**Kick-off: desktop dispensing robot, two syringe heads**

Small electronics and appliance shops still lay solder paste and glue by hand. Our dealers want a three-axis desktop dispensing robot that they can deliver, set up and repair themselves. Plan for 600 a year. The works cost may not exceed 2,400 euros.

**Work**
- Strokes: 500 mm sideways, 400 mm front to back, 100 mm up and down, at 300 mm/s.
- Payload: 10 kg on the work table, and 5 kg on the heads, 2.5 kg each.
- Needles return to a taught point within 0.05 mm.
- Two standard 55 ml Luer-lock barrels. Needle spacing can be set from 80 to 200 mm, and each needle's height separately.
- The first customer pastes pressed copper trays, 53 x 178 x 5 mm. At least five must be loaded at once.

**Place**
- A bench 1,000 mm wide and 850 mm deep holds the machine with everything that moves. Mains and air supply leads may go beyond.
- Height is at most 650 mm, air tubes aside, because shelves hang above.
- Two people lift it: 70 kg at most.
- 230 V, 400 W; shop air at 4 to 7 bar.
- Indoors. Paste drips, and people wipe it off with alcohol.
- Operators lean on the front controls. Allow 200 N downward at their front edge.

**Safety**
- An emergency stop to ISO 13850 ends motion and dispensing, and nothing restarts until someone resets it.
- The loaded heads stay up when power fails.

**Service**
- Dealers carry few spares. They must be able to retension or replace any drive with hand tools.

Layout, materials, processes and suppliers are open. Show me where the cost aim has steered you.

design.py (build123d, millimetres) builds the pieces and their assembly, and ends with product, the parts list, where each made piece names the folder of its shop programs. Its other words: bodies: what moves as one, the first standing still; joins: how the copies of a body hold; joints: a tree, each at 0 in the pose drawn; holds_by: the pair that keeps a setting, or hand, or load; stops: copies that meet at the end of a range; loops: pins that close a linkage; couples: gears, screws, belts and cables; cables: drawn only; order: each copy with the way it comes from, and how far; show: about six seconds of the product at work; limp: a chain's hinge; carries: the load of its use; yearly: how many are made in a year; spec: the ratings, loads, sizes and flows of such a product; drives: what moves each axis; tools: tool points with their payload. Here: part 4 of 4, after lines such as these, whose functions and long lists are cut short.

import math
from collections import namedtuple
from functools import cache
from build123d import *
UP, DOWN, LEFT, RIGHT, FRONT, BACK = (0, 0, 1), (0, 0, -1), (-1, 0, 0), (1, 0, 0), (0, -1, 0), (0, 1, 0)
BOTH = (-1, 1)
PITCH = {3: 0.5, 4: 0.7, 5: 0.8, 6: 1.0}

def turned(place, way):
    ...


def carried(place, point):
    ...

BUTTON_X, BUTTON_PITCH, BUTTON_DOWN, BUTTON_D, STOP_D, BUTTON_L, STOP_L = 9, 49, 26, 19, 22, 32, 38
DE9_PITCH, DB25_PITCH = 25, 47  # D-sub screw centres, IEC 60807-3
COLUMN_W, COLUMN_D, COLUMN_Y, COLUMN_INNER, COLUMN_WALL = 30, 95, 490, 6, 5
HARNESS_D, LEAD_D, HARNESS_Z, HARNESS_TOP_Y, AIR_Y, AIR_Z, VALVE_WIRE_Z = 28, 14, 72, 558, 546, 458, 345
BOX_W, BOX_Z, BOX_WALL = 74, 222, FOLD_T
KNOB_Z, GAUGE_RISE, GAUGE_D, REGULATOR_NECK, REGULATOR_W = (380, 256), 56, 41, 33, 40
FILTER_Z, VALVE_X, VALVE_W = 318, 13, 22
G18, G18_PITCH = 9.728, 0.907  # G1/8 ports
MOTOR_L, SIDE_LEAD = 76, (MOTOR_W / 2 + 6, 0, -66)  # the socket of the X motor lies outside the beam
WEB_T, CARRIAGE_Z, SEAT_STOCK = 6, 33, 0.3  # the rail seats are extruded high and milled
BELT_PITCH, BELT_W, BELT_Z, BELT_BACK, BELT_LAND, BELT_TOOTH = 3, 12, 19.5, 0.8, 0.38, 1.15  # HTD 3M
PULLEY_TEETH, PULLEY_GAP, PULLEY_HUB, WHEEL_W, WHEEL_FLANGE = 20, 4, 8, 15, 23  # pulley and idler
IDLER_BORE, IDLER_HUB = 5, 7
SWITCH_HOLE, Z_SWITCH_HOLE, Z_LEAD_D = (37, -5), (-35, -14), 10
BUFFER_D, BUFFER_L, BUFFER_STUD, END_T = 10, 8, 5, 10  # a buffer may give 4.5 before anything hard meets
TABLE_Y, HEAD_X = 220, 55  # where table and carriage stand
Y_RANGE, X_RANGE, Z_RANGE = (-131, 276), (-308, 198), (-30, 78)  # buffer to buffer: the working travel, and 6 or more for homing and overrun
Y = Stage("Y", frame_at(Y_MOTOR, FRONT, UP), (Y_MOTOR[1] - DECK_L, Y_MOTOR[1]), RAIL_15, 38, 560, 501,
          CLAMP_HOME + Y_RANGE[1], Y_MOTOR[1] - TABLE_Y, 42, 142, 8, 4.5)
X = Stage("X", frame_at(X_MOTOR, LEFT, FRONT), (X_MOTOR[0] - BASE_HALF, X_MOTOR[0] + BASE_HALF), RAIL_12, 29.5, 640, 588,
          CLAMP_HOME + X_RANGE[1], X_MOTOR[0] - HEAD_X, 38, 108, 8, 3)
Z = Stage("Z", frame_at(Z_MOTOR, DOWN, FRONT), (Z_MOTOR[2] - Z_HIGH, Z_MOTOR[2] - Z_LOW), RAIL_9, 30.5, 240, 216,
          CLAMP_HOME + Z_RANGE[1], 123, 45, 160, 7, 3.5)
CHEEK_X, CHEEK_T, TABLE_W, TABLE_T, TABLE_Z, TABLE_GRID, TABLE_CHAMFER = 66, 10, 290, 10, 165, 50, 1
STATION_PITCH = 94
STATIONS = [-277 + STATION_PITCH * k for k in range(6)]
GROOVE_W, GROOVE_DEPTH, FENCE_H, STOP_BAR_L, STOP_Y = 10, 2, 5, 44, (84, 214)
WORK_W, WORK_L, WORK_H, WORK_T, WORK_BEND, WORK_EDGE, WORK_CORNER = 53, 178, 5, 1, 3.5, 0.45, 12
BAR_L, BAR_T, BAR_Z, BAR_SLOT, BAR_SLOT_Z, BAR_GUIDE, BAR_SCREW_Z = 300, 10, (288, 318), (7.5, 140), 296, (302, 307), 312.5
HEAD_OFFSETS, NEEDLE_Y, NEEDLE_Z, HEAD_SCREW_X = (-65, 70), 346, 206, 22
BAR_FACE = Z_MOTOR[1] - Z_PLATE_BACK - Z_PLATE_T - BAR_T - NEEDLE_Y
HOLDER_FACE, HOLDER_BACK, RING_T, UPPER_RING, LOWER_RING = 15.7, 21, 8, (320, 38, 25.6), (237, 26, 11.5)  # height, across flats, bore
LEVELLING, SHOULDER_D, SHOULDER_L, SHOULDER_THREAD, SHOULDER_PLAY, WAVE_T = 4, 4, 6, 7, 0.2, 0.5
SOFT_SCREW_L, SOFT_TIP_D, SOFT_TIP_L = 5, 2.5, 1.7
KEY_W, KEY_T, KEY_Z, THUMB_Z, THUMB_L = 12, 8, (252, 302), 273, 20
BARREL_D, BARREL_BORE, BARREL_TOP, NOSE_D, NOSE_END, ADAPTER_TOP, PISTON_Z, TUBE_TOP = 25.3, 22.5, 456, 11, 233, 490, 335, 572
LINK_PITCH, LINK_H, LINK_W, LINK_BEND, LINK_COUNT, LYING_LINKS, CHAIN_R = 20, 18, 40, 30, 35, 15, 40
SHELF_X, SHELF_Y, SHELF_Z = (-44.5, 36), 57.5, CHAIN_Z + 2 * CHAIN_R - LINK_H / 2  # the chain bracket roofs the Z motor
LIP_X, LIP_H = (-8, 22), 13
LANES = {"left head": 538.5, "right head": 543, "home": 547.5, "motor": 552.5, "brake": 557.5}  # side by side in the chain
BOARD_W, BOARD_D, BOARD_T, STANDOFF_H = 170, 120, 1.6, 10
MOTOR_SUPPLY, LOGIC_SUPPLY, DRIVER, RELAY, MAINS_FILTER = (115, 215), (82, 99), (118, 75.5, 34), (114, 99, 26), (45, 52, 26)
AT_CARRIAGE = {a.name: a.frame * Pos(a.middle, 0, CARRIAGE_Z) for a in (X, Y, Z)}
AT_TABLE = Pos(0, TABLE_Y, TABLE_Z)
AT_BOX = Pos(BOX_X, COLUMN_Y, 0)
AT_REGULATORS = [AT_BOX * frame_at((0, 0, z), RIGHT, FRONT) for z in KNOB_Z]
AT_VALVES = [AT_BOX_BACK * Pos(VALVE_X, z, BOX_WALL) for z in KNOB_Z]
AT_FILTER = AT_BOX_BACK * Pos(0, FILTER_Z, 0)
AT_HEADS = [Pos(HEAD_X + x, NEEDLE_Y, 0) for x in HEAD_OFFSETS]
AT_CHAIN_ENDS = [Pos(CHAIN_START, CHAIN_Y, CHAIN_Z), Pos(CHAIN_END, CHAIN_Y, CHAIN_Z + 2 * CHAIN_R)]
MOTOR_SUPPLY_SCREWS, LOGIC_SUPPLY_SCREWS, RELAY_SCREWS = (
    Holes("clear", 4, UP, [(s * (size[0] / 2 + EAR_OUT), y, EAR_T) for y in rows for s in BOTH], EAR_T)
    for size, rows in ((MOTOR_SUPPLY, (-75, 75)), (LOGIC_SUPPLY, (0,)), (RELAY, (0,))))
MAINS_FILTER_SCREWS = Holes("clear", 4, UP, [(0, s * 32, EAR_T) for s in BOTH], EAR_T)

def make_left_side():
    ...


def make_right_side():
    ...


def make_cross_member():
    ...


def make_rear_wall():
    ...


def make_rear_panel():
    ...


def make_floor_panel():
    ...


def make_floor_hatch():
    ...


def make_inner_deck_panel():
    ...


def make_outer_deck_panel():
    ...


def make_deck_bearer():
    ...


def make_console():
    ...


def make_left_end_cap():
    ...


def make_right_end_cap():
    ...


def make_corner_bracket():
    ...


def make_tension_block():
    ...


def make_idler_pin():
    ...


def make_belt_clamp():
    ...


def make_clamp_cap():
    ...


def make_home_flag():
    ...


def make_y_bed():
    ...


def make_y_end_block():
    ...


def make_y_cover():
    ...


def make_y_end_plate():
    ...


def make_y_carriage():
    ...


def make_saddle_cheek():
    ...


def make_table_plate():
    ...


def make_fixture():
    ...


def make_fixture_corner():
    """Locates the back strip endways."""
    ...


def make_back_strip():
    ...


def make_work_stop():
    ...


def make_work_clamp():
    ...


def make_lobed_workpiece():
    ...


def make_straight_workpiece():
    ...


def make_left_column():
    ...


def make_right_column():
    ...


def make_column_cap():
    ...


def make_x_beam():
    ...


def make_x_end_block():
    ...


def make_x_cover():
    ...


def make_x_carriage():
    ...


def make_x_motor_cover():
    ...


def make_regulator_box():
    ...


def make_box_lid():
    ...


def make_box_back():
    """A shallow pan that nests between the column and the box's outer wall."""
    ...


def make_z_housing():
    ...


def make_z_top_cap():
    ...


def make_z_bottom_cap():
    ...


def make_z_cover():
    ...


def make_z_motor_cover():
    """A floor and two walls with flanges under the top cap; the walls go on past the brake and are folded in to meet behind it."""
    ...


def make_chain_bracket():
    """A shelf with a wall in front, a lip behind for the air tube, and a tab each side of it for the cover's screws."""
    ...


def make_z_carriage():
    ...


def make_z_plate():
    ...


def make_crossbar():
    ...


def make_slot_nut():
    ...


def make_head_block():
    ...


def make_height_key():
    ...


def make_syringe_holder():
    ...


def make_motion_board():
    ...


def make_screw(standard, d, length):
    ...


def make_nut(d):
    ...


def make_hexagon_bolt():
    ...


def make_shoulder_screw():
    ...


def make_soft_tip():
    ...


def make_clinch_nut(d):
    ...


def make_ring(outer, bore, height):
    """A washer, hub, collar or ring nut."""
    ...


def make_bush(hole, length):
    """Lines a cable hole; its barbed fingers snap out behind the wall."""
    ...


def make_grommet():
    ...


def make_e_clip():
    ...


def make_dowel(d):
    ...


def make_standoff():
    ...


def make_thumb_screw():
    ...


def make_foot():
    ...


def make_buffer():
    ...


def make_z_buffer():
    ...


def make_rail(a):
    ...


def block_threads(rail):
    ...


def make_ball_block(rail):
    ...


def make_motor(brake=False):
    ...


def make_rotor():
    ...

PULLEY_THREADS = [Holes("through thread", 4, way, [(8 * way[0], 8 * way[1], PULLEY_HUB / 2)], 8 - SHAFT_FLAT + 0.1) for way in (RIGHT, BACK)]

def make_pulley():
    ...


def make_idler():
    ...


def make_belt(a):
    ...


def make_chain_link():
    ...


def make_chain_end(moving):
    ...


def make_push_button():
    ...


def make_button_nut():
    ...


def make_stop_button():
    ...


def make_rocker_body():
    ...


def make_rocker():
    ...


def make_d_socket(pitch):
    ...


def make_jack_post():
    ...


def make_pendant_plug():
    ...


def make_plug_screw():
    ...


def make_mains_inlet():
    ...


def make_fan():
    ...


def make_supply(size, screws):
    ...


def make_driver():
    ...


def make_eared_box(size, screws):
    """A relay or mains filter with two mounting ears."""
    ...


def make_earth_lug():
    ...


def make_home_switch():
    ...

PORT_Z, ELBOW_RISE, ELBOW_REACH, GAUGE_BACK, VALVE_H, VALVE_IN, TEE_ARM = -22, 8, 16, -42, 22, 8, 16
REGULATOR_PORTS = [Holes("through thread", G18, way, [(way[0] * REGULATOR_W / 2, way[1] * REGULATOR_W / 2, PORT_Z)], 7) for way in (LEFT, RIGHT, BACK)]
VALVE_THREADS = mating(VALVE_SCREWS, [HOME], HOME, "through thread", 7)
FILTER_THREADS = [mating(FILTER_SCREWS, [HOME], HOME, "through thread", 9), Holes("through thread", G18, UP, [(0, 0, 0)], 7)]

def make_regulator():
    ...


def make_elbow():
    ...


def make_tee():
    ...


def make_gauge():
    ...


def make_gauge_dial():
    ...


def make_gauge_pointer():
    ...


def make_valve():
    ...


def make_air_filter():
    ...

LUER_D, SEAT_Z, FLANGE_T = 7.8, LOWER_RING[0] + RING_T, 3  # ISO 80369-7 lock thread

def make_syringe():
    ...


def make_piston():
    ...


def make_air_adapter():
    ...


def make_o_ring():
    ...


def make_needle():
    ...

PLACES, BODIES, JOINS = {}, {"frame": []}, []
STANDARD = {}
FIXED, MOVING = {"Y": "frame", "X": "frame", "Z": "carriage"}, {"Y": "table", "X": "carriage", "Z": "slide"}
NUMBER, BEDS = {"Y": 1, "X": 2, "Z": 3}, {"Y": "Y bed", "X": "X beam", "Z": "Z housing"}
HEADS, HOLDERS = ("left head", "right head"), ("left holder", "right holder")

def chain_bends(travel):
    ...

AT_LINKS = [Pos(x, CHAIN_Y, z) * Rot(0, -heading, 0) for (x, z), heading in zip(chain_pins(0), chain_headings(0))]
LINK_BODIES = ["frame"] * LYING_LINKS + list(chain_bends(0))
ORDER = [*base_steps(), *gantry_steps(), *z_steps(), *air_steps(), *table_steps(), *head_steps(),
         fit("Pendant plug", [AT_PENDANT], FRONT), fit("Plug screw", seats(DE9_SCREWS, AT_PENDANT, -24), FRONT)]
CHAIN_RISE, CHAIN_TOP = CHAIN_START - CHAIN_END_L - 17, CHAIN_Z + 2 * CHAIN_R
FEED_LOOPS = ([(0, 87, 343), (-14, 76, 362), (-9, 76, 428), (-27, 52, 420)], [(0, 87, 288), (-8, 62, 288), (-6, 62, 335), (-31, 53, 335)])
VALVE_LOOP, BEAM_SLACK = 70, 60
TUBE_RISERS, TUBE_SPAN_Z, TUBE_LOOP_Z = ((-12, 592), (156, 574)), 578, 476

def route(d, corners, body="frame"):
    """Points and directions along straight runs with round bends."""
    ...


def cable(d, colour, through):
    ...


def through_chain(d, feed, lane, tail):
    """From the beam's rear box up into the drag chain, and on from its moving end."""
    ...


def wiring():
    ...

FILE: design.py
def tubing():
    side, tip, runs = REGULATOR_W / 2 + ELBOW_RISE, PORT_Z - ELBOW_REACH, []
    for k, (regulator, valve, head, s) in enumerate(zip(AT_REGULATORS, AT_VALVES, AT_HEADS, (1, -1))):
        def on(*points):
            return [carried(regulator, p) for p in points]

        runs += [route(4, [carried(AT_FILTER, (0, s * TEE_ARM, ELBOW_RISE)), *(carried(AT_BOX, p) for p in FEED_LOOPS[k]), *on((-side, 0, tip - 14), (-side, 0, tip))]),
                 route(4, on((0, side, tip), (0, side, GAUGE_BACK - 15), (0, GAUGE_RISE, GAUGE_BACK - 15), (0, GAUGE_RISE, GAUGE_BACK))),
                 route(4, on((side, 0, tip), (side, 0, tip - 18), (side + 1, VALVE_LOOP, tip - 28), (side, VALVE_LOOP, tip + 2))
                       + [carried(valve, (0, 0, VALVE_H + VALVE_IN + z)) for z in (13, 0)])]
        y, lane, x = AIR_Y + 5 * k - 2.5, LANES[HEADS[k]], head.position.X
        out = carried(valve, (-VALVE_W / 2 - VALVE_IN, 0, 14))
        riser = out[0] - 14 - 5 * k
        feed = [out, (riser, *out[1:]), (riser, out[1], AIR_Z - 30 + 14 * k), (out[0] - 6, y, AIR_Z), (200, y, AIR_Z),
                *((170 - 35 * n, lane, AIR_Z - 10 - BEAM_SLACK * (n % 2)) for n in range(7)), (CHAIN_RISE, lane, AIR_Z - 10)]
        (aside, rear), high = TUBE_RISERS[k], CHAIN_TOP + 6
        if k == 0:  # a slack loop hangs behind the motor's cover
            turn = HEAD_X - 40
            tail = [(turn, lane, high), (turn, rear, high), (turn, rear, TUBE_LOOP_Z), (aside, rear, TUBE_LOOP_Z)]
        else:  # round the chain's end, and back along the bracket's lip, behind the upper run
            turn, low = HEAD_X - 24, SHELF_Z + 2.5
            tail = [(turn, lane, high), (turn, rear, high), (HEAD_X + LIP_X[1], rear, low), (aside, rear, low)]
        top = Vector(x, NEEDLE_Y, TUBE_TOP)
        crest = Vector(aside, rear, TUBE_SPAN_Z)
        ahead = (top - crest).normalized() * 15
        arch = [(HEAD_X + 5, lane, CHAIN_TOP), *tail, crest, crest + ahead]
        drop = route(4, [top - ahead, top, (x, NEEDLE_Y, ADAPTER_TOP)], HOLDERS[k])
        runs.append(through_chain(4, feed, lane, arch) + drop)
    return [cable(4, "clear", run) for run in runs]


# ---------------------------------------------------------------- a dispensing job

def job(*moves):
    steps, at, drawn = [], dict.fromkeys((*"XYZ", *HEADS), 0), chain_bends(0)
    for seconds, target in moves:
        count = max(1, math.ceil(abs(target.get("X", at["X"]) - at["X"]) / 5))
        for k in range(1, count + 1):
            move = {name: round(at[name] + (value - at[name]) * k / count, 3) for name, value in target.items()}
            if "X" in move:
                move.update({name: round(bend - drawn[name], 4) for name, bend in chain_bends(move["X"]).items()})
            steps.append({"move": move, "seconds": round(seconds / count, 3), "steady": count > 1})
        at.update(target)
    return steps


def copies(name, piece):
    return [place * piece for place in PLACES[name]]


if __name__ == "__main__":
    assembly = Compound(children=[
        *copies("Left side", make_left_side()),  # Left side
        *copies("Cross member", make_cross_member()),  # Cross member
        *copies("Right side", make_right_side()),  # Right side
        *copies("Toothed washer", make_ring(8, 4.3, 0.8)),  # Toothed washer
        *copies("Earth lug", make_earth_lug()),  # Earth lug
        *copies("Y bed", make_y_bed()),  # Y bed
        *copies("Y rail", make_rail(Y)),  # Y rail
        *copies("Y ball block", make_ball_block(Y.rail)),  # Y ball block
        *copies("Long motor", make_motor()),  # Long motor
        *copies("Long motor rotor", make_rotor()),  # Long motor rotor
        *copies("Pulley", make_pulley()),  # Pulley
        *copies("Lead bush", make_bush(LEAD_D, WEB_T)),  # Lead bush
        *copies("Home switch", make_home_switch()),  # Home switch
        *copies("Idler", make_idler()),  # Idler
        *copies("Idler hub", make_ring(IDLER_HUB, IDLER_BORE, WHEEL_W)),  # Idler hub
        *copies("Tension block", make_tension_block()),  # Tension block
        *copies("Idler pin", make_idler_pin()),  # Idler pin
        *copies("E-clip", make_e_clip()),  # E-clip
        *copies("Belt clamp", make_belt_clamp()),  # Belt clamp
        *copies("Home flag", make_home_flag()),  # Home flag
        *copies("Y belt", make_belt(Y)),  # Y belt
        *copies("Clamp cap", make_clamp_cap()),  # Clamp cap
        *copies("Y end block", make_y_end_block()),  # Y end block
        *copies("Buffer", make_buffer()),  # Buffer
        *copies("Hexagon bolt", make_hexagon_bolt()),  # Hexagon bolt
        *copies("Rear wall", make_rear_wall()),  # Rear wall
        *copies("Console", make_console()),  # Console
        *copies("Button nut", make_button_nut()),  # Button nut
        *copies("Stop nut", make_ring(28, STOP_D, 5)),  # Stop nut
        *copies("Push button", make_push_button()),  # Push button
        *copies("Stop collar", make_ring(40, STOP_D + 0.3, 1)),  # Stop collar
        *copies("Stop button", make_stop_button()),  # Stop button
        *copies("Rocker body", make_rocker_body()),  # Rocker body
        *copies("Rocker", make_rocker()),  # Rocker
        *copies("Pendant socket", make_d_socket(DE9_PITCH)),  # Pendant socket
        *copies("Jack post", make_jack_post()),  # Jack post
        *copies("Corner bracket", make_corner_bracket()),  # Corner bracket
        *copies("Left end cap", make_left_end_cap()),  # Left end cap
        *copies("Right end cap", make_right_end_cap()),  # Right end cap
        *copies("Floor panel", make_floor_panel()),  # Floor panel
        *copies("Clinch nut", make_clinch_nut(4)),  # Clinch nut
        *copies("Small clinch nut", make_clinch_nut(3)),  # Small clinch nut
        *copies("Floor hatch", make_floor_hatch()),  # Floor hatch
        *copies("Motor supply", make_supply(MOTOR_SUPPLY, MOTOR_SUPPLY_SCREWS)),  # Motor supply
        *copies("Logic supply", make_supply(LOGIC_SUPPLY, LOGIC_SUPPLY_SCREWS)),  # Logic supply
        *copies("Motor driver", make_driver()),  # Motor driver
        *copies("Stop relay", make_eared_box(RELAY, RELAY_SCREWS)),  # Stop relay
        *copies("Mains filter", make_eared_box(MAINS_FILTER, MAINS_FILTER_SCREWS)),  # Mains filter
        *copies("Standoff", make_standoff()),  # Standoff
        *copies("Motion board", make_motion_board()),  # Motion board
        *copies("Foot", make_foot()),  # Foot
        *copies("Rear panel", make_rear_panel()),  # Rear panel
        *copies("Fan", make_fan()),  # Fan
        *copies("Mains inlet", make_mains_inlet()),  # Mains inlet
        *copies("IO socket", make_d_socket(DB25_PITCH)),  # IO socket
        *copies("X beam", make_x_beam()),  # X beam
        *copies("X rail", make_rail(X)),  # X rail
        *copies("X ball block", make_ball_block(X.rail)),  # X ball block
        *copies("X belt", make_belt(X)),  # X belt
        *copies("X end block", make_x_end_block()),  # X end block
        *copies("X carriage", make_x_carriage()),  # X carriage
        *copies("Left column", make_left_column()),  # Left column
        *copies("Harness bush", make_bush(HARNESS_D, COLUMN_INNER)),  # Harness bush
        *copies("Right column", make_right_column()),  # Right column
        *copies("X motor cover", make_x_motor_cover()),  # X motor cover
        *copies("X cover", make_x_cover()),  # X cover
        *copies("Column cap", make_column_cap()),  # Column cap
        *copies("Z housing", make_z_housing()),  # Z housing
        *copies("Z rail", make_rail(Z)),  # Z rail
        *copies("Z ball block", make_ball_block(Z.rail)),  # Z ball block
        *copies("Brake motor", make_motor(brake=True)),  # Brake motor
        *copies("Brake motor rotor", make_rotor()),  # Brake motor rotor
        *copies("Small lead bush", make_bush(Z_LEAD_D, WEB_T)),  # Small lead bush
        *copies("Z belt", make_belt(Z)),  # Z belt
        *copies("Z carriage", make_z_carriage()),  # Z carriage
        *copies("Z top cap", make_z_top_cap()),  # Z top cap
        *copies("Z buffer", make_z_buffer()),  # Z buffer
        *copies("Z bottom cap", make_z_bottom_cap()),  # Z bottom cap
        *copies("Z cover", make_z_cover()),  # Z cover
        *copies("Z motor cover", make_z_motor_cover()),  # Z motor cover
        *copies("Chain bracket", make_chain_bracket()),  # Chain bracket
        *copies("Grommet", make_grommet()),  # Grommet
        *copies("Chain fixed end", make_chain_end(False)),  # Chain fixed end
        *copies("Chain moving end", make_chain_end(True)),  # Chain moving end
        *copies("Chain link", make_chain_link()),  # Chain link
        *copies("Regulator box", make_regulator_box()),  # Regulator box
        *copies("Long lead bush", make_bush(LEAD_D, BOX_WALL + COLUMN_WALL)),  # Long lead bush
        *copies("Elbow", make_elbow()),  # Elbow
        *copies("Gauge", make_gauge()),  # Gauge
        *copies("Gauge dial", make_gauge_dial()),  # Gauge dial
        *copies("Gauge pointer", make_gauge_pointer()),  # Gauge pointer
        *copies("Gauge nut", make_ring(47, GAUGE_D, 5)),  # Gauge nut
        *copies("Regulator", make_regulator()),  # Regulator
        *copies("Regulator nut", make_ring(39, REGULATOR_NECK, 7)),  # Regulator nut
        *copies("Box back", make_box_back()),  # Box back
        *copies("Solenoid valve", make_valve()),  # Solenoid valve
        *copies("Air filter", make_air_filter()),  # Air filter
        *copies("Tee", make_tee()),  # Tee
        *copies("Box lid", make_box_lid()),  # Box lid
        *copies("Deck bearer", make_deck_bearer()),  # Deck bearer
        *copies("Inner deck panel", make_inner_deck_panel()),  # Inner deck panel
        *copies("Outer deck panel", make_outer_deck_panel()),  # Outer deck panel
        *copies("Y carriage", make_y_carriage()),  # Y carriage
        *copies("Saddle cheek", make_saddle_cheek()),  # Saddle cheek
        *copies("Y end plate", make_y_end_plate()),  # Y end plate
        *copies("Y cover", make_y_cover()),  # Y cover
        *copies("Table plate", make_table_plate()),  # Table plate
        *copies("Dowel 4x10", make_dowel(4)),  # Dowel 4x10
        *copies("Dowel 5x12", make_dowel(5)),  # Dowel 5x12
        *copies("Dowel 6x16", make_dowel(6)),  # Dowel 6x16
        *copies("Fixture", make_fixture()),  # Fixture
        *copies("Back strip", make_back_strip()),  # Back strip
        *copies("Fixture corner", make_fixture_corner()),  # Fixture corner
        *copies("Work stop", make_work_stop()),  # Work stop
        *copies("Work clamp", make_work_clamp()),  # Work clamp

        *copies("Lobed workpiece", make_lobed_workpiece()),  # Lobed workpiece
        *copies("Straight workpiece", make_straight_workpiece()),  # Straight workpiece
        *copies("Z plate", make_z_plate()),  # Z plate
        *copies("Crossbar", make_crossbar()),  # Crossbar
        *copies("Slot nut", make_slot_nut()),  # Slot nut
        *copies("Head block", make_head_block()),  # Head block
        *copies("Syringe holder", make_syringe_holder()),  # Syringe holder
        *copies("Height key", make_height_key()),  # Height key
        *copies("Wave washer", make_ring(9, 4.3, WAVE_T)),  # Wave washer
        *copies("Shoulder screw", make_shoulder_screw()),  # Shoulder screw
        *copies("Thumb screw", make_thumb_screw()),  # Thumb screw
        *copies("Soft screw", make_screw("ISO4026", 4, SOFT_SCREW_L)),  # Soft screw
        *copies("Soft screw tip", make_soft_tip()),  # Soft screw tip
        *copies("Syringe", make_syringe()),  # Syringe
        *copies("Needle", make_needle()),  # Needle
        *copies("Piston", make_piston()),  # Piston
        *copies("Air adapter", make_air_adapter()),  # Air adapter
        *copies("O-ring", make_o_ring()),  # O-ring
        *copies("Pendant plug", make_pendant_plug()),  # Pendant plug
        *copies("Plug screw", make_plug_screw()),  # Plug screw
        *copies("Button screw M3x25", make_screw("ISO7380", 3, 25)),  # Button screw M3x25
        *copies("Button screw M3x5", make_screw("ISO7380", 3, 5)),  # Button screw M3x5
        *copies("Button screw M3x6", make_screw("ISO7380", 3, 6)),  # Button screw M3x6
        *copies("Button screw M3x8", make_screw("ISO7380", 3, 8)),  # Button screw M3x8
        *copies("Button screw M4x10", make_screw("ISO7380", 4, 10)),  # Button screw M4x10
        *copies("Button screw M4x6", make_screw("ISO7380", 4, 6)),  # Button screw M4x6
        *copies("Button screw M4x8", make_screw("ISO7380", 4, 8)),  # Button screw M4x8
        *copies("Cap screw M3x10", make_screw("ISO4762", 3, 10)),  # Cap screw M3x10
        *copies("Cap screw M3x16", make_screw("ISO4762", 3, 16)),  # Cap screw M3x16
        *copies("Cap screw M3x6", make_screw("ISO4762", 3, 6)),  # Cap screw M3x6
        *copies("Cap screw M3x8", make_screw("ISO4762", 3, 8)),  # Cap screw M3x8
        *copies("Cap screw M4x10", make_screw("ISO4762", 4, 10)),  # Cap screw M4x10
        *copies("Cap screw M4x12", make_screw("ISO4762", 4, 12)),  # Cap screw M4x12
        *copies("Cap screw M4x14", make_screw("ISO4762", 4, 14)),  # Cap screw M4x14
        *copies("Cap screw M4x16", make_screw("ISO4762", 4, 16)),  # Cap screw M4x16
        *copies("Cap screw M4x18", make_screw("ISO4762", 4, 18)),  # Cap screw M4x18
        *copies("Cap screw M4x20", make_screw("ISO4762", 4, 20)),  # Cap screw M4x20
        *copies("Cap screw M4x35", make_screw("ISO4762", 4, 35)),  # Cap screw M4x35
        *copies("Cap screw M4x8", make_screw("ISO4762", 4, 8)),  # Cap screw M4x8
        *copies("Cap screw M5x10", make_screw("ISO4762", 5, 10)),  # Cap screw M5x10
        *copies("Cap screw M5x12", make_screw("ISO4762", 5, 12)),  # Cap screw M5x12
        *copies("Cap screw M5x20", make_screw("ISO4762", 5, 20)),  # Cap screw M5x20
        *copies("Cap screw M6x16", make_screw("ISO4762", 6, 16)),  # Cap screw M6x16
        *copies("Cap screw M6x20", make_screw("ISO4762", 6, 20)),  # Cap screw M6x20
        *copies("Countersunk screw M3x10", make_screw("ISO10642", 3, 10)),  # Countersunk screw M3x10
        *copies("Countersunk screw M3x12", make_screw("ISO10642", 3, 12)),  # Countersunk screw M3x12
        *copies("Countersunk screw M3x5", make_screw("ISO10642", 3, 5)),  # Countersunk screw M3x5
        *copies("Nut M3", make_nut(3)),  # Nut M3
        *copies("Nut M4", make_nut(4)),  # Nut M4
        *copies("Set screw M4x4", make_screw("ISO4026", 4, 4)),  # Set screw M4x4
        *copies("Set screw M4x6", make_screw("ISO4026", 4, 6)),  # Set screw M4x6
        *copies("Set screw M4x8", make_screw("ISO4026", 4, 8)),  # Set screw M4x8
    ])

EXTRUDED, MILLED, SHEET, STEEL = "aluminium 6063-T6", "aluminium 6061-T6", "aluminium 5052-H32", "steel DC01"
SILVER, GREY, PAINTED = "anodised aluminium", "#9aa19f paint", "#d9dcde paint"
MADE = {
    (EXTRUDED, SILVER): ["Left side", "Right side", "Console", "Corner bracket", "Y bed", "Y cover", "Left column", "Right column", "X beam", "X cover",
                         "Z housing", "Z cover", "Deck bearer"],
    (MILLED, SILVER): ["Cross member", "Rear wall", "Belt clamp", "Clamp cap", "Y end block", "X end block", "X carriage", "Y carriage", "Z carriage",
                       "Saddle cheek", "Table plate", "Back strip", "Work stop", "Work clamp", "Z plate", "Crossbar", "Head block", "Syringe holder"],
    (MILLED, "aluminium"): ["Tension block"],
    (MILLED, GREY): ["Left end cap", "Right end cap", "Z top cap", "Z bottom cap"],
    (SHEET, GREY): ["Column cap"],
    (SHEET, SILVER): ["Regulator box", "Box lid", "Box back", "Z motor cover"],
    (STEEL, PAINTED): ["Floor panel", "Floor hatch", "X motor cover", "Chain bracket"],
    ("stainless steel 304", "stainless steel"): ["Inner deck panel", "Outer deck panel", "Rear panel", "Y end plate", "Home flag"],
    ("stainless steel 303", "stainless steel"): ["Idler pin", "Slot nut", "Height key"],
    ("phenolic laminate", "#c8683c plastic"): ["Fixture", "Fixture corner"],
    ("FR4", "green plastic"): ["Motion board"]}


def thread(male, d, pitch, z0, z1):
    return {"male": male, "d": d, "pitch": pitch, "from": [0, 0, z0], "to": [0, 0, z1]}


def tapped(*table):
    return [{"male": False, "d": h.size, "pitch": PITCH.get(h.size, G18_PITCH), "from": p, "to": tuple(Vector(p) - Vector(h.way) * h.depth)}
            for h in table for p in h.points]


def bought(name, material, finish, grams, *threads, **more):
    return {"bought": name, "material": material, "finish": finish, "grams": grams, **({"threads": threads} if threads else {}), **more}


LONG_NAME = f"three-phase stepper motor NEMA 23, 57 x {MOTOR_L}, 1.2 deg, 1.5 N m, 5.2 A"
BRAKE_NAME = LONG_NAME + ", with power-off brake 2 N m, 24 V 5 W"
IDLER_NAME, SOFT_NAME = "toothed idler HTD 3M, 20 teeth, 12 mm belt, on two ball bearings, bore 5", "set screw M4 x 5 with rubber tip"
CHAIN_NAME, ROCKER_NAME = "drag chain 15 x 30, pitch 20, R 40, with end brackets", "two-pole mains rocker with lamp, 230 V 16 A, for a 28.5 x 22 cut-out"
GAUGE_NAME, REGULATOR_NAME = "panel pressure gauge 40, 0 to 10 bar, push-in 4", "air pressure regulator G1/8, 0.2 to 7 bar, panel mount"
PIECES = {name: {"folder": name.lower().replace(" ", "_"), "material": material, "finish": finish}
          for (material, finish), names in MADE.items() for name in names}
PIECES.update({name: {"bought": standard, "finish": "ground steel" if "Dowel" in name else "nickel"} for name, standard in STANDARD.items()})
PIECES.update({
    "E-clip": {"bought": "DIN6799 4"}, "Wave washer": {"bought": "DIN137 M4"}, "O-ring": {"bought": "ORING 19x2"},
    "Hexagon bolt": {"bought": "ISO4017 M4x14"}, "Clinch nut": {"bought": "CLINCH M4"}, "Small clinch nut": {"bought": "CLINCH M3"},
    "Grommet": bought("rubber grommet for a 20 mm hole, 20 x 15, 2 mm panel", "rubber", "black rubber", 2, flexible=True),
    "Lobed workpiece": bought("customer's lobed copper pressing", "copper", "copper", 94, prop=True),
    "Straight workpiece": bought("customer's straight copper pressing", "copper", "copper", 88, prop=True),
    "Idler": bought(IDLER_NAME, "aluminium 6061", "aluminium", 8), "Idler hub": bought(IDLER_NAME, "bearing steel", "ground steel", 2),
    "Shoulder screw": bought("shoulder screw 4 x 6, M3, 12.9", "alloy steel 12.9", "nickel", 1.7, thread(True, 3, 0.5, 0, -SHOULDER_THREAD)),
    "Soft screw": bought(SOFT_NAME, "stainless steel", "stainless steel", 0.3, thread(True, 4, 0.7, 0, -SOFT_SCREW_L)),
    "Soft screw tip": bought(SOFT_NAME, "rubber", "white rubber", 0.01),
    "Standoff": bought("hexagon standoff M3 x 10", "brass", "brass", 1.6, thread(False, 3, 0.5, 0, STANDOFF_H)),
    "Thumb screw": bought("knurled thumb screw M4 x 20", "stainless steel", "stainless steel", 6, thread(True, 4, 0.7, 0, -THUMB_L)),
    "Foot": bought("rubber foot 25 x 15 with stud M6 x 18", "rubber", "black rubber", 18, thread(True, 6, 1, 0, -18)),
    "Buffer": bought("rubber buffer 10 x 8 with stud M4 x 5", "rubber", "black rubber", 2, thread(True, 4, 0.7, 0, -BUFFER_STUD)),
    "Z buffer": bought("self-adhesive rubber buffer 10 x 8", "rubber", "black rubber", 0.7),
    "Long motor": bought(LONG_NAME, "laminated steel", "black paint", 800), "Long motor rotor": bought(LONG_NAME, "steel", "ground steel", 300),
    "Brake motor": bought(BRAKE_NAME, "laminated steel", "black paint", 1200), "Brake motor rotor": bought(BRAKE_NAME, "steel", "ground steel", 330),
    "Pulley": bought("timing pulley HTD 3M, 20 teeth, 12 mm belt, bore 8", "aluminium 6061", "aluminium", 12, *tapped(*PULLEY_THREADS)),
    "Chain link": bought(CHAIN_NAME, "PA6", "#34383b plastic", 5),
    "Chain fixed end": bought(CHAIN_NAME, "PA6", "#34383b plastic", 7), "Chain moving end": bought(CHAIN_NAME, "PA6", "#34383b plastic", 7),
    "Home switch": bought("slotted optical switch, 5 mm gap, holes 19 apart, 5 to 24 V, NPN", "PBT", "black plastic", 3),
    "Push button": bought("metal push button 19, momentary, 2 NO, 24 V 2 A", "stainless steel", "stainless steel", 20, thread(True, BUTTON_D, 1, 0, -18)),
    "Button nut": bought("panel nut M19 x 1", "brass", "nickel", 3, thread(False, BUTTON_D, 1, 0, 3)),
    "Stop button": bought("emergency stop 22, mushroom 30, twist release, 2 NC, 24 V 3 A", "PA6", "#d8232e plastic", 35, thread(True, STOP_D, 1, 0, -18)),
    "Stop collar": bought("emergency stop collar 22 x 40", "ABS", "#f2c018 plastic", 1),
    "Stop nut": bought("ring nut M22 x 1", "PA6", "black plastic", 2, thread(False, STOP_D, 1, 0, 5)),
    "Rocker body": bought(ROCKER_NAME, "PA6", "black plastic", 12), "Rocker": bought(ROCKER_NAME, "PC", "#d0281e plastic", 2),
    "Pendant socket": bought("D-sub panel socket DE-9", "steel", "nickel", 7), "IO socket": bought("D-sub panel socket DB-25", "steel", "nickel", 13),
    "Jack post": bought("D-sub jack post M3", "brass", "nickel", 1, thread(True, 3, 0.5, 0, -7), thread(False, 3, 0.5, 6, 1.5)),
    "Pendant plug": bought("moulded D-sub plug DE-9 of the pendant lead", "PVC", "#f07820 plastic", 22),
    "Plug screw": bought("D-sub thumb screw M3 x 22", "steel", "#f07820 plastic", 2, thread(True, 3, 0.5, -16, -22)),
    "Mains inlet": bought("IEC C14 inlet with fuse T 4 A, 250 V 10 A", "PA6", "black plastic", 18),
    "Fan": bought("fan 60 x 25, 24 V 2 W", "PBT", "black plastic", 55),
    "Motor supply": bought("switching power supply, 230 V to 36 V, 350 W, with mounting feet", "aluminium", "aluminium", 790),
    "Logic supply": bought("switching power supply, 230 V to 24 V, 50 W, with mounting feet", "aluminium", "aluminium", 240),
    "Motor driver": bought("three-phase microstepping driver 20 to 50 V, 8 A peak, 118 x 75.5 x 34", "aluminium", "black paint", 280),
    "Stop relay": bought("two-channel safety relay 230 V, monitored reset, three force-guided paths 250 V 8 A, with mounting feet", "PA6", "#f2c018 plastic", 230),
    "Mains filter": bought("mains filter 250 V 6 A", "steel", "nickel", 130),
    "Toothed washer": bought("toothed lock washer DIN 6798 A 4.3", "spring steel", "zinc steel", 0.2),
    "Lead bush": bought("snap-in cable bush 14 x 6", "PA6", "black plastic", 0.4), "Long lead bush": bought("snap-in cable bush 14 x 7", "PA6", "black plastic", 0.4),
    "Small lead bush": bought("snap-in cable bush 10 x 6", "PA6", "black plastic", 0.3), "Harness bush": bought("snap-in cable bush 28 x 6", "PA6", "black plastic", 0.9),
    "Earth lug": bought("ring terminal M4, 1.5 mm2", "copper", "tin", 1),
    "Regulator": bought(REGULATOR_NAME, "aluminium", "black plastic", 190, thread(True, REGULATOR_NECK, 1.5, -BOX_WALL, 8), *tapped(*REGULATOR_PORTS)),
    "Regulator nut": bought("panel nut M33 x 1.5", "acetal", "black plastic", 4, thread(False, REGULATOR_NECK, 1.5, 0, 7)),
    "Gauge": bought(GAUGE_NAME, "steel", "chrome", 60, thread(True, GAUGE_D, 1, 0, -22)),
    "Gauge dial": bought(GAUGE_NAME, "aluminium", "white paint", 2), "Gauge pointer": bought(GAUGE_NAME, "aluminium", "black paint", 0.2),
    "Gauge nut": bought("ring nut M41 x 1", "acetal", "black plastic", 4, thread(False, GAUGE_D, 1, 0, 5)),
    "Elbow": bought("push-in swivel elbow G1/8 for 4 mm tube, compact", "brass", "nickel", 9, thread(True, G18, G18_PITCH, 0, -6)),
    "Tee": bought("push-in branch tee G1/8 for 4 mm tube", "brass", "nickel", 12, thread(True, G18, G18_PITCH, 0, -6)),
    "Solenoid valve": bought("direct-acting solenoid valve 3/2, closed at rest, 0 to 8 bar, push-in 4, 24 V 3 W", "aluminium", "black paint", 95, *tapped(VALVE_THREADS)),
    "Air filter": bought("air filter G1/8, 5 um, 10 bar, with push-in inlet 8", "aluminium", "aluminium", 140, *tapped(*FILTER_THREADS)),
    "Syringe": bought("dispensing syringe barrel 55 ml, Luer lock", "PP", "clear", 22, thread(False, LUER_D, 2.5, NOSE_END, NOSE_END + 6)),
    "Piston": bought("wiper piston for 55 ml barrel", "LDPE", "white plastic", 1.5),
    "Air adapter": bought("twist-lock air adapter for 55 ml barrel, 4 mm tube", "acetal", "#c4c6c0 plastic", 16),
    "Needle": bought("dispensing needle 18 G, Luer lock", "stainless steel", "#6b6238 plastic", 0.6, thread(True, LUER_D, 2.5, NOSE_END, NOSE_END + 6))})
for stage, rail_grams, block_grams in ((Y, 810, 180), (X, 415, 34), (Z, 91, 16)):
    guide = f"profile rail {stage.rail.w}, {stage.rail_l} long, with two ball carriages"
    PIECES[f"{stage.name} rail"] = bought(guide, "bearing steel", "ground steel", rail_grams)
    PIECES[f"{stage.name} ball block"] = bought(guide, "bearing steel", "ground steel", block_grams, *tapped(block_threads(stage.rail)))
    PIECES[f"{stage.name} belt"] = bought(f"timing belt HTD 3M, 12 wide, glass cords, endless, {2 * stage.span + PULLEY_TEETH * BELT_PITCH} long",
                                          "rubber", "black rubber", round(stage.span / 14), flexible=True)

SLIDES = {"X": (RIGHT, X_RANGE), "Y": (BACK, Y_RANGE), "Z": (UP, Z_RANGE)}
HEAD_REACH = (BAR_SLOT[0] + HEAD_SCREW_X - 0.2, BAR_SLOT[1] - HEAD_SCREW_X + 0.2)
HEAD_RANGES = [sorted(s * reach - x for reach in HEAD_REACH) for s, x in zip(BOTH, HEAD_OFFSETS)]
LEVEL_RANGE = [s * (LEVELLING + SHOULDER_PLAY) / 2 for s in BOTH]
AT_PITCH = {head: s * STATION_PITCH / 2 - x for head, s, x in zip(HEADS, BOTH, HEAD_OFFSETS)}
PASTE_X, PASTE_Z = STATIONS[1] + GROOVE_W / 2 + WORK_T / 2 - (HEAD_X - STATION_PITCH / 2), -3

product = {
    "name": "Three-axis desktop dispensing robot, 500 x 400 x 100, two heads",
    "yearly": 600,
    "pieces": PIECES,
    "bodies": BODIES,
    "joins": JOINS,
    "joints": [
        *({"name": name, "type": "slide", "on": FIXED[name], "moves": MOVING[name], "at": carried(AT_CARRIAGE[name], (0, 0, 0)), "axis": way, "range": travel}
          for name, (way, travel) in SLIDES.items()),
        *({"name": f"{a.name} {wheel}", "type": "hinge", "on": FIXED[a.name], "moves": f"{a.name} {wheel}", "at": carried(a.frame, at), "axis": turned(a.frame, UP)}
          for a in (X, Y, Z) for wheel, at in (("rotor", (0, 0, 0)), ("idler", (a.span, 0, BELT_Z)))),
        *({"name": head, "type": "slide", "on": "slide", "moves": head, "at": carried(place, (0, BAR_FACE, BAR_SLOT_Z)), "axis": RIGHT, "range": travel,
           "holds_by": [f"Slot nut-{n}", "Crossbar-1"]} for n, (head, place, travel) in enumerate(zip(HEADS, AT_HEADS, HEAD_RANGES), 1)),
        *({"name": holder, "type": "slide", "on": head, "moves": holder, "at": carried(place, (0, HOLDER_BACK + KEY_T / 2, THUMB_Z)), "axis": UP,
           "range": LEVEL_RANGE, "holds_by": [lock, f"Height key-{n}"]}
          for n, (holder, head, place, lock) in enumerate(zip(HOLDERS, HEADS, AT_HEADS, ("Thumb screw-1", "Set screw M4x8-1")), 1)),
        *({"name": name, "type": "hinge", "on": LINK_BODIES[k - 1], "moves": name, "at": carried(AT_LINKS[k], (0, 0, 0)), "axis": FRONT,
           "range": [round(-bend, 4), round(LINK_BEND - bend, 4)], "limp": True} for k, (name, bend) in enumerate(chain_bends(0).items(), LYING_LINKS))],
    "loops": [{"between": [LINK_BODIES[-1], "carriage"], "at": carried(AT_CHAIN_ENDS[1], (0, 0, 0)), "axis": BACK}],
    "stops": [
        *({"joint": name, "at": at, "between": [f"{name} carriage-1", buffer]} for name, buffers in (
            ("Y", ("Buffer-1", "Buffer-2")), ("X", ("Buffer-3", "Buffer-4")), ("Z", ("Z buffer-2", "Z buffer-1"))) for at, buffer in zip(SLIDES[name][1], buffers)),
        *({"joint": head, "at": at, "between": [lock, "Crossbar-1"]} for head, travel in zip(HEADS, HEAD_RANGES)
          for at, lock in zip(travel, [copy for copy in BODIES[head] if copy.startswith("Cap screw M4")])),
        *({"joint": holder, "at": at, "between": [f"Syringe holder-{n}", f"Shoulder screw-{2 * n}"]} for n, holder in enumerate(HOLDERS, 1) for at in LEVEL_RANGE)],
    "couples": [couple for name, n in NUMBER.items() for couple in (
        {"follows": f"{name} rotor", "drive": name, "ratio": 360 / (PULLEY_TEETH * BELT_PITCH), "between": [f"Pulley-{n}", f"Belt clamp-{n}"], "belt": f"{name} belt-1"},
        {"follows": f"{name} idler", "drive": f"{name} rotor", "between": [f"Idler-{n}", f"Pulley-{n}"], "belt": f"{name} belt-1"})],
    # Peak is the holding torque over the pulley's pitch radius; rated is what is left of it at 300 rpm, within the 108 N that the belt bears for good.
    # Z carries 68 N with its full load, 0.65 N m at the motor; without current the brake holds 2 N m.
    "drives": [{"joint": "X", "by": ["Long motor-2", "Long motor rotor-2"], "rated": 105, "peak": 157, "speed": 300},
               {"joint": "Y", "by": ["Long motor-1", "Long motor rotor-1"], "rated": 105, "peak": 157, "speed": 300},
               {"joint": "Z", "by": ["Brake motor-1", "Brake motor rotor-1"], "rated": 105, "peak": 157, "speed": 300, "brake": True}],
    "tools": [*({"on": f"Syringe holder-{n}", "at": carried(place, (0, 0, NEEDLE_Z)), "payload_kg": 2.5} for n, place in enumerate(AT_HEADS, 1)),
              {"on": "Table plate-1", "at": carried(AT_TABLE, (0, 0, TABLE_T)), "payload_kg": 10}],
    # 230 V, 3.5 A at most: fused inlet, rocker, filter; then the logic supply and the stop relay, and through two of its paths the motor supply.
    #   Filter, both supplies, rear panel, console and both sides each have an earth lead to the stud on the floor.
    # 36 V, 9.7 A: motor supply, three drivers and back, with no contact between. Each driver feeds its motor (5.2 A) by 4 x 0.75 mm2:
    #   Y across the floor, X up the left column and along the beam, Z on through the drag chain. There are no encoders.
    # 24 V, 2.2 A: logic supply, motion board; from it the fan, three home switches (beside their motors' cables), pendant and I/O sockets.
    # 24 V behind the stop relay's third path: both valves (up the right column) and the Z brake (0.2 A, beside the Z motor's cable).
    #   The board lifts the brake only while the Z driver reports ready.
    # The stop button's two closed contacts hold the stop relay in, so the stop cuts motors and air and drops the brake. The relay
    #   watches its own contacts, and comes back only by the reset button beside the stop.
    # 5 V, 0.5 A, made on the board: controller, five buttons, step, direction, enable and ready of each driver.
    # Air, 4 to 7 bar: filter, tee, two regulators with gauges, two valves, then through beam and chain to the syringes.
    #   The dose is set by time and pressure; a valve switches ahead of the path by a taught delay.
    "cables": wiring() + tubing(),
    "order": ORDER,
    # The heads are slid to the station pitch by hand, with their screws loose, before a job starts
    "show": job((0.5, {"Z": 55, **AT_PITCH}), (1.4, {"X": PASTE_X, "Y": 182}),
                (0.4, {"Z": PASTE_Z}), (1.0, {"Y": 22}), (0.2, {"Z": 15}), (0.4, {"X": PASTE_X + 42}), (0.2, {"Z": PASTE_Z}),
                (1.0, {"Y": 182}), (0.4, {"Z": 55}), (1.1, {"Y": -120})),
    "carries": [{"on": ["Fixture-1"], "newtons": 100}],
    "spec": {"grams": 61000, "volts": 230, "watts": 400,
             "loads": [{"on": "Crossbar-1", "newtons": 50, "way": DOWN}],
             "flows": [{"of": medium, "bar": 7, "in": carried(place, (0, 0, top)), "out": carried(place, (0, 0, bottom)), "bore": bore} for place in AT_HEADS
                       for medium, top, bottom, bore in (("air", ADAPTER_TOP - 1, PISTON_Z + 20, 2), ("adhesive", PISTON_Z - 20, NEEDLE_Z + 1, 0.8))]},
}
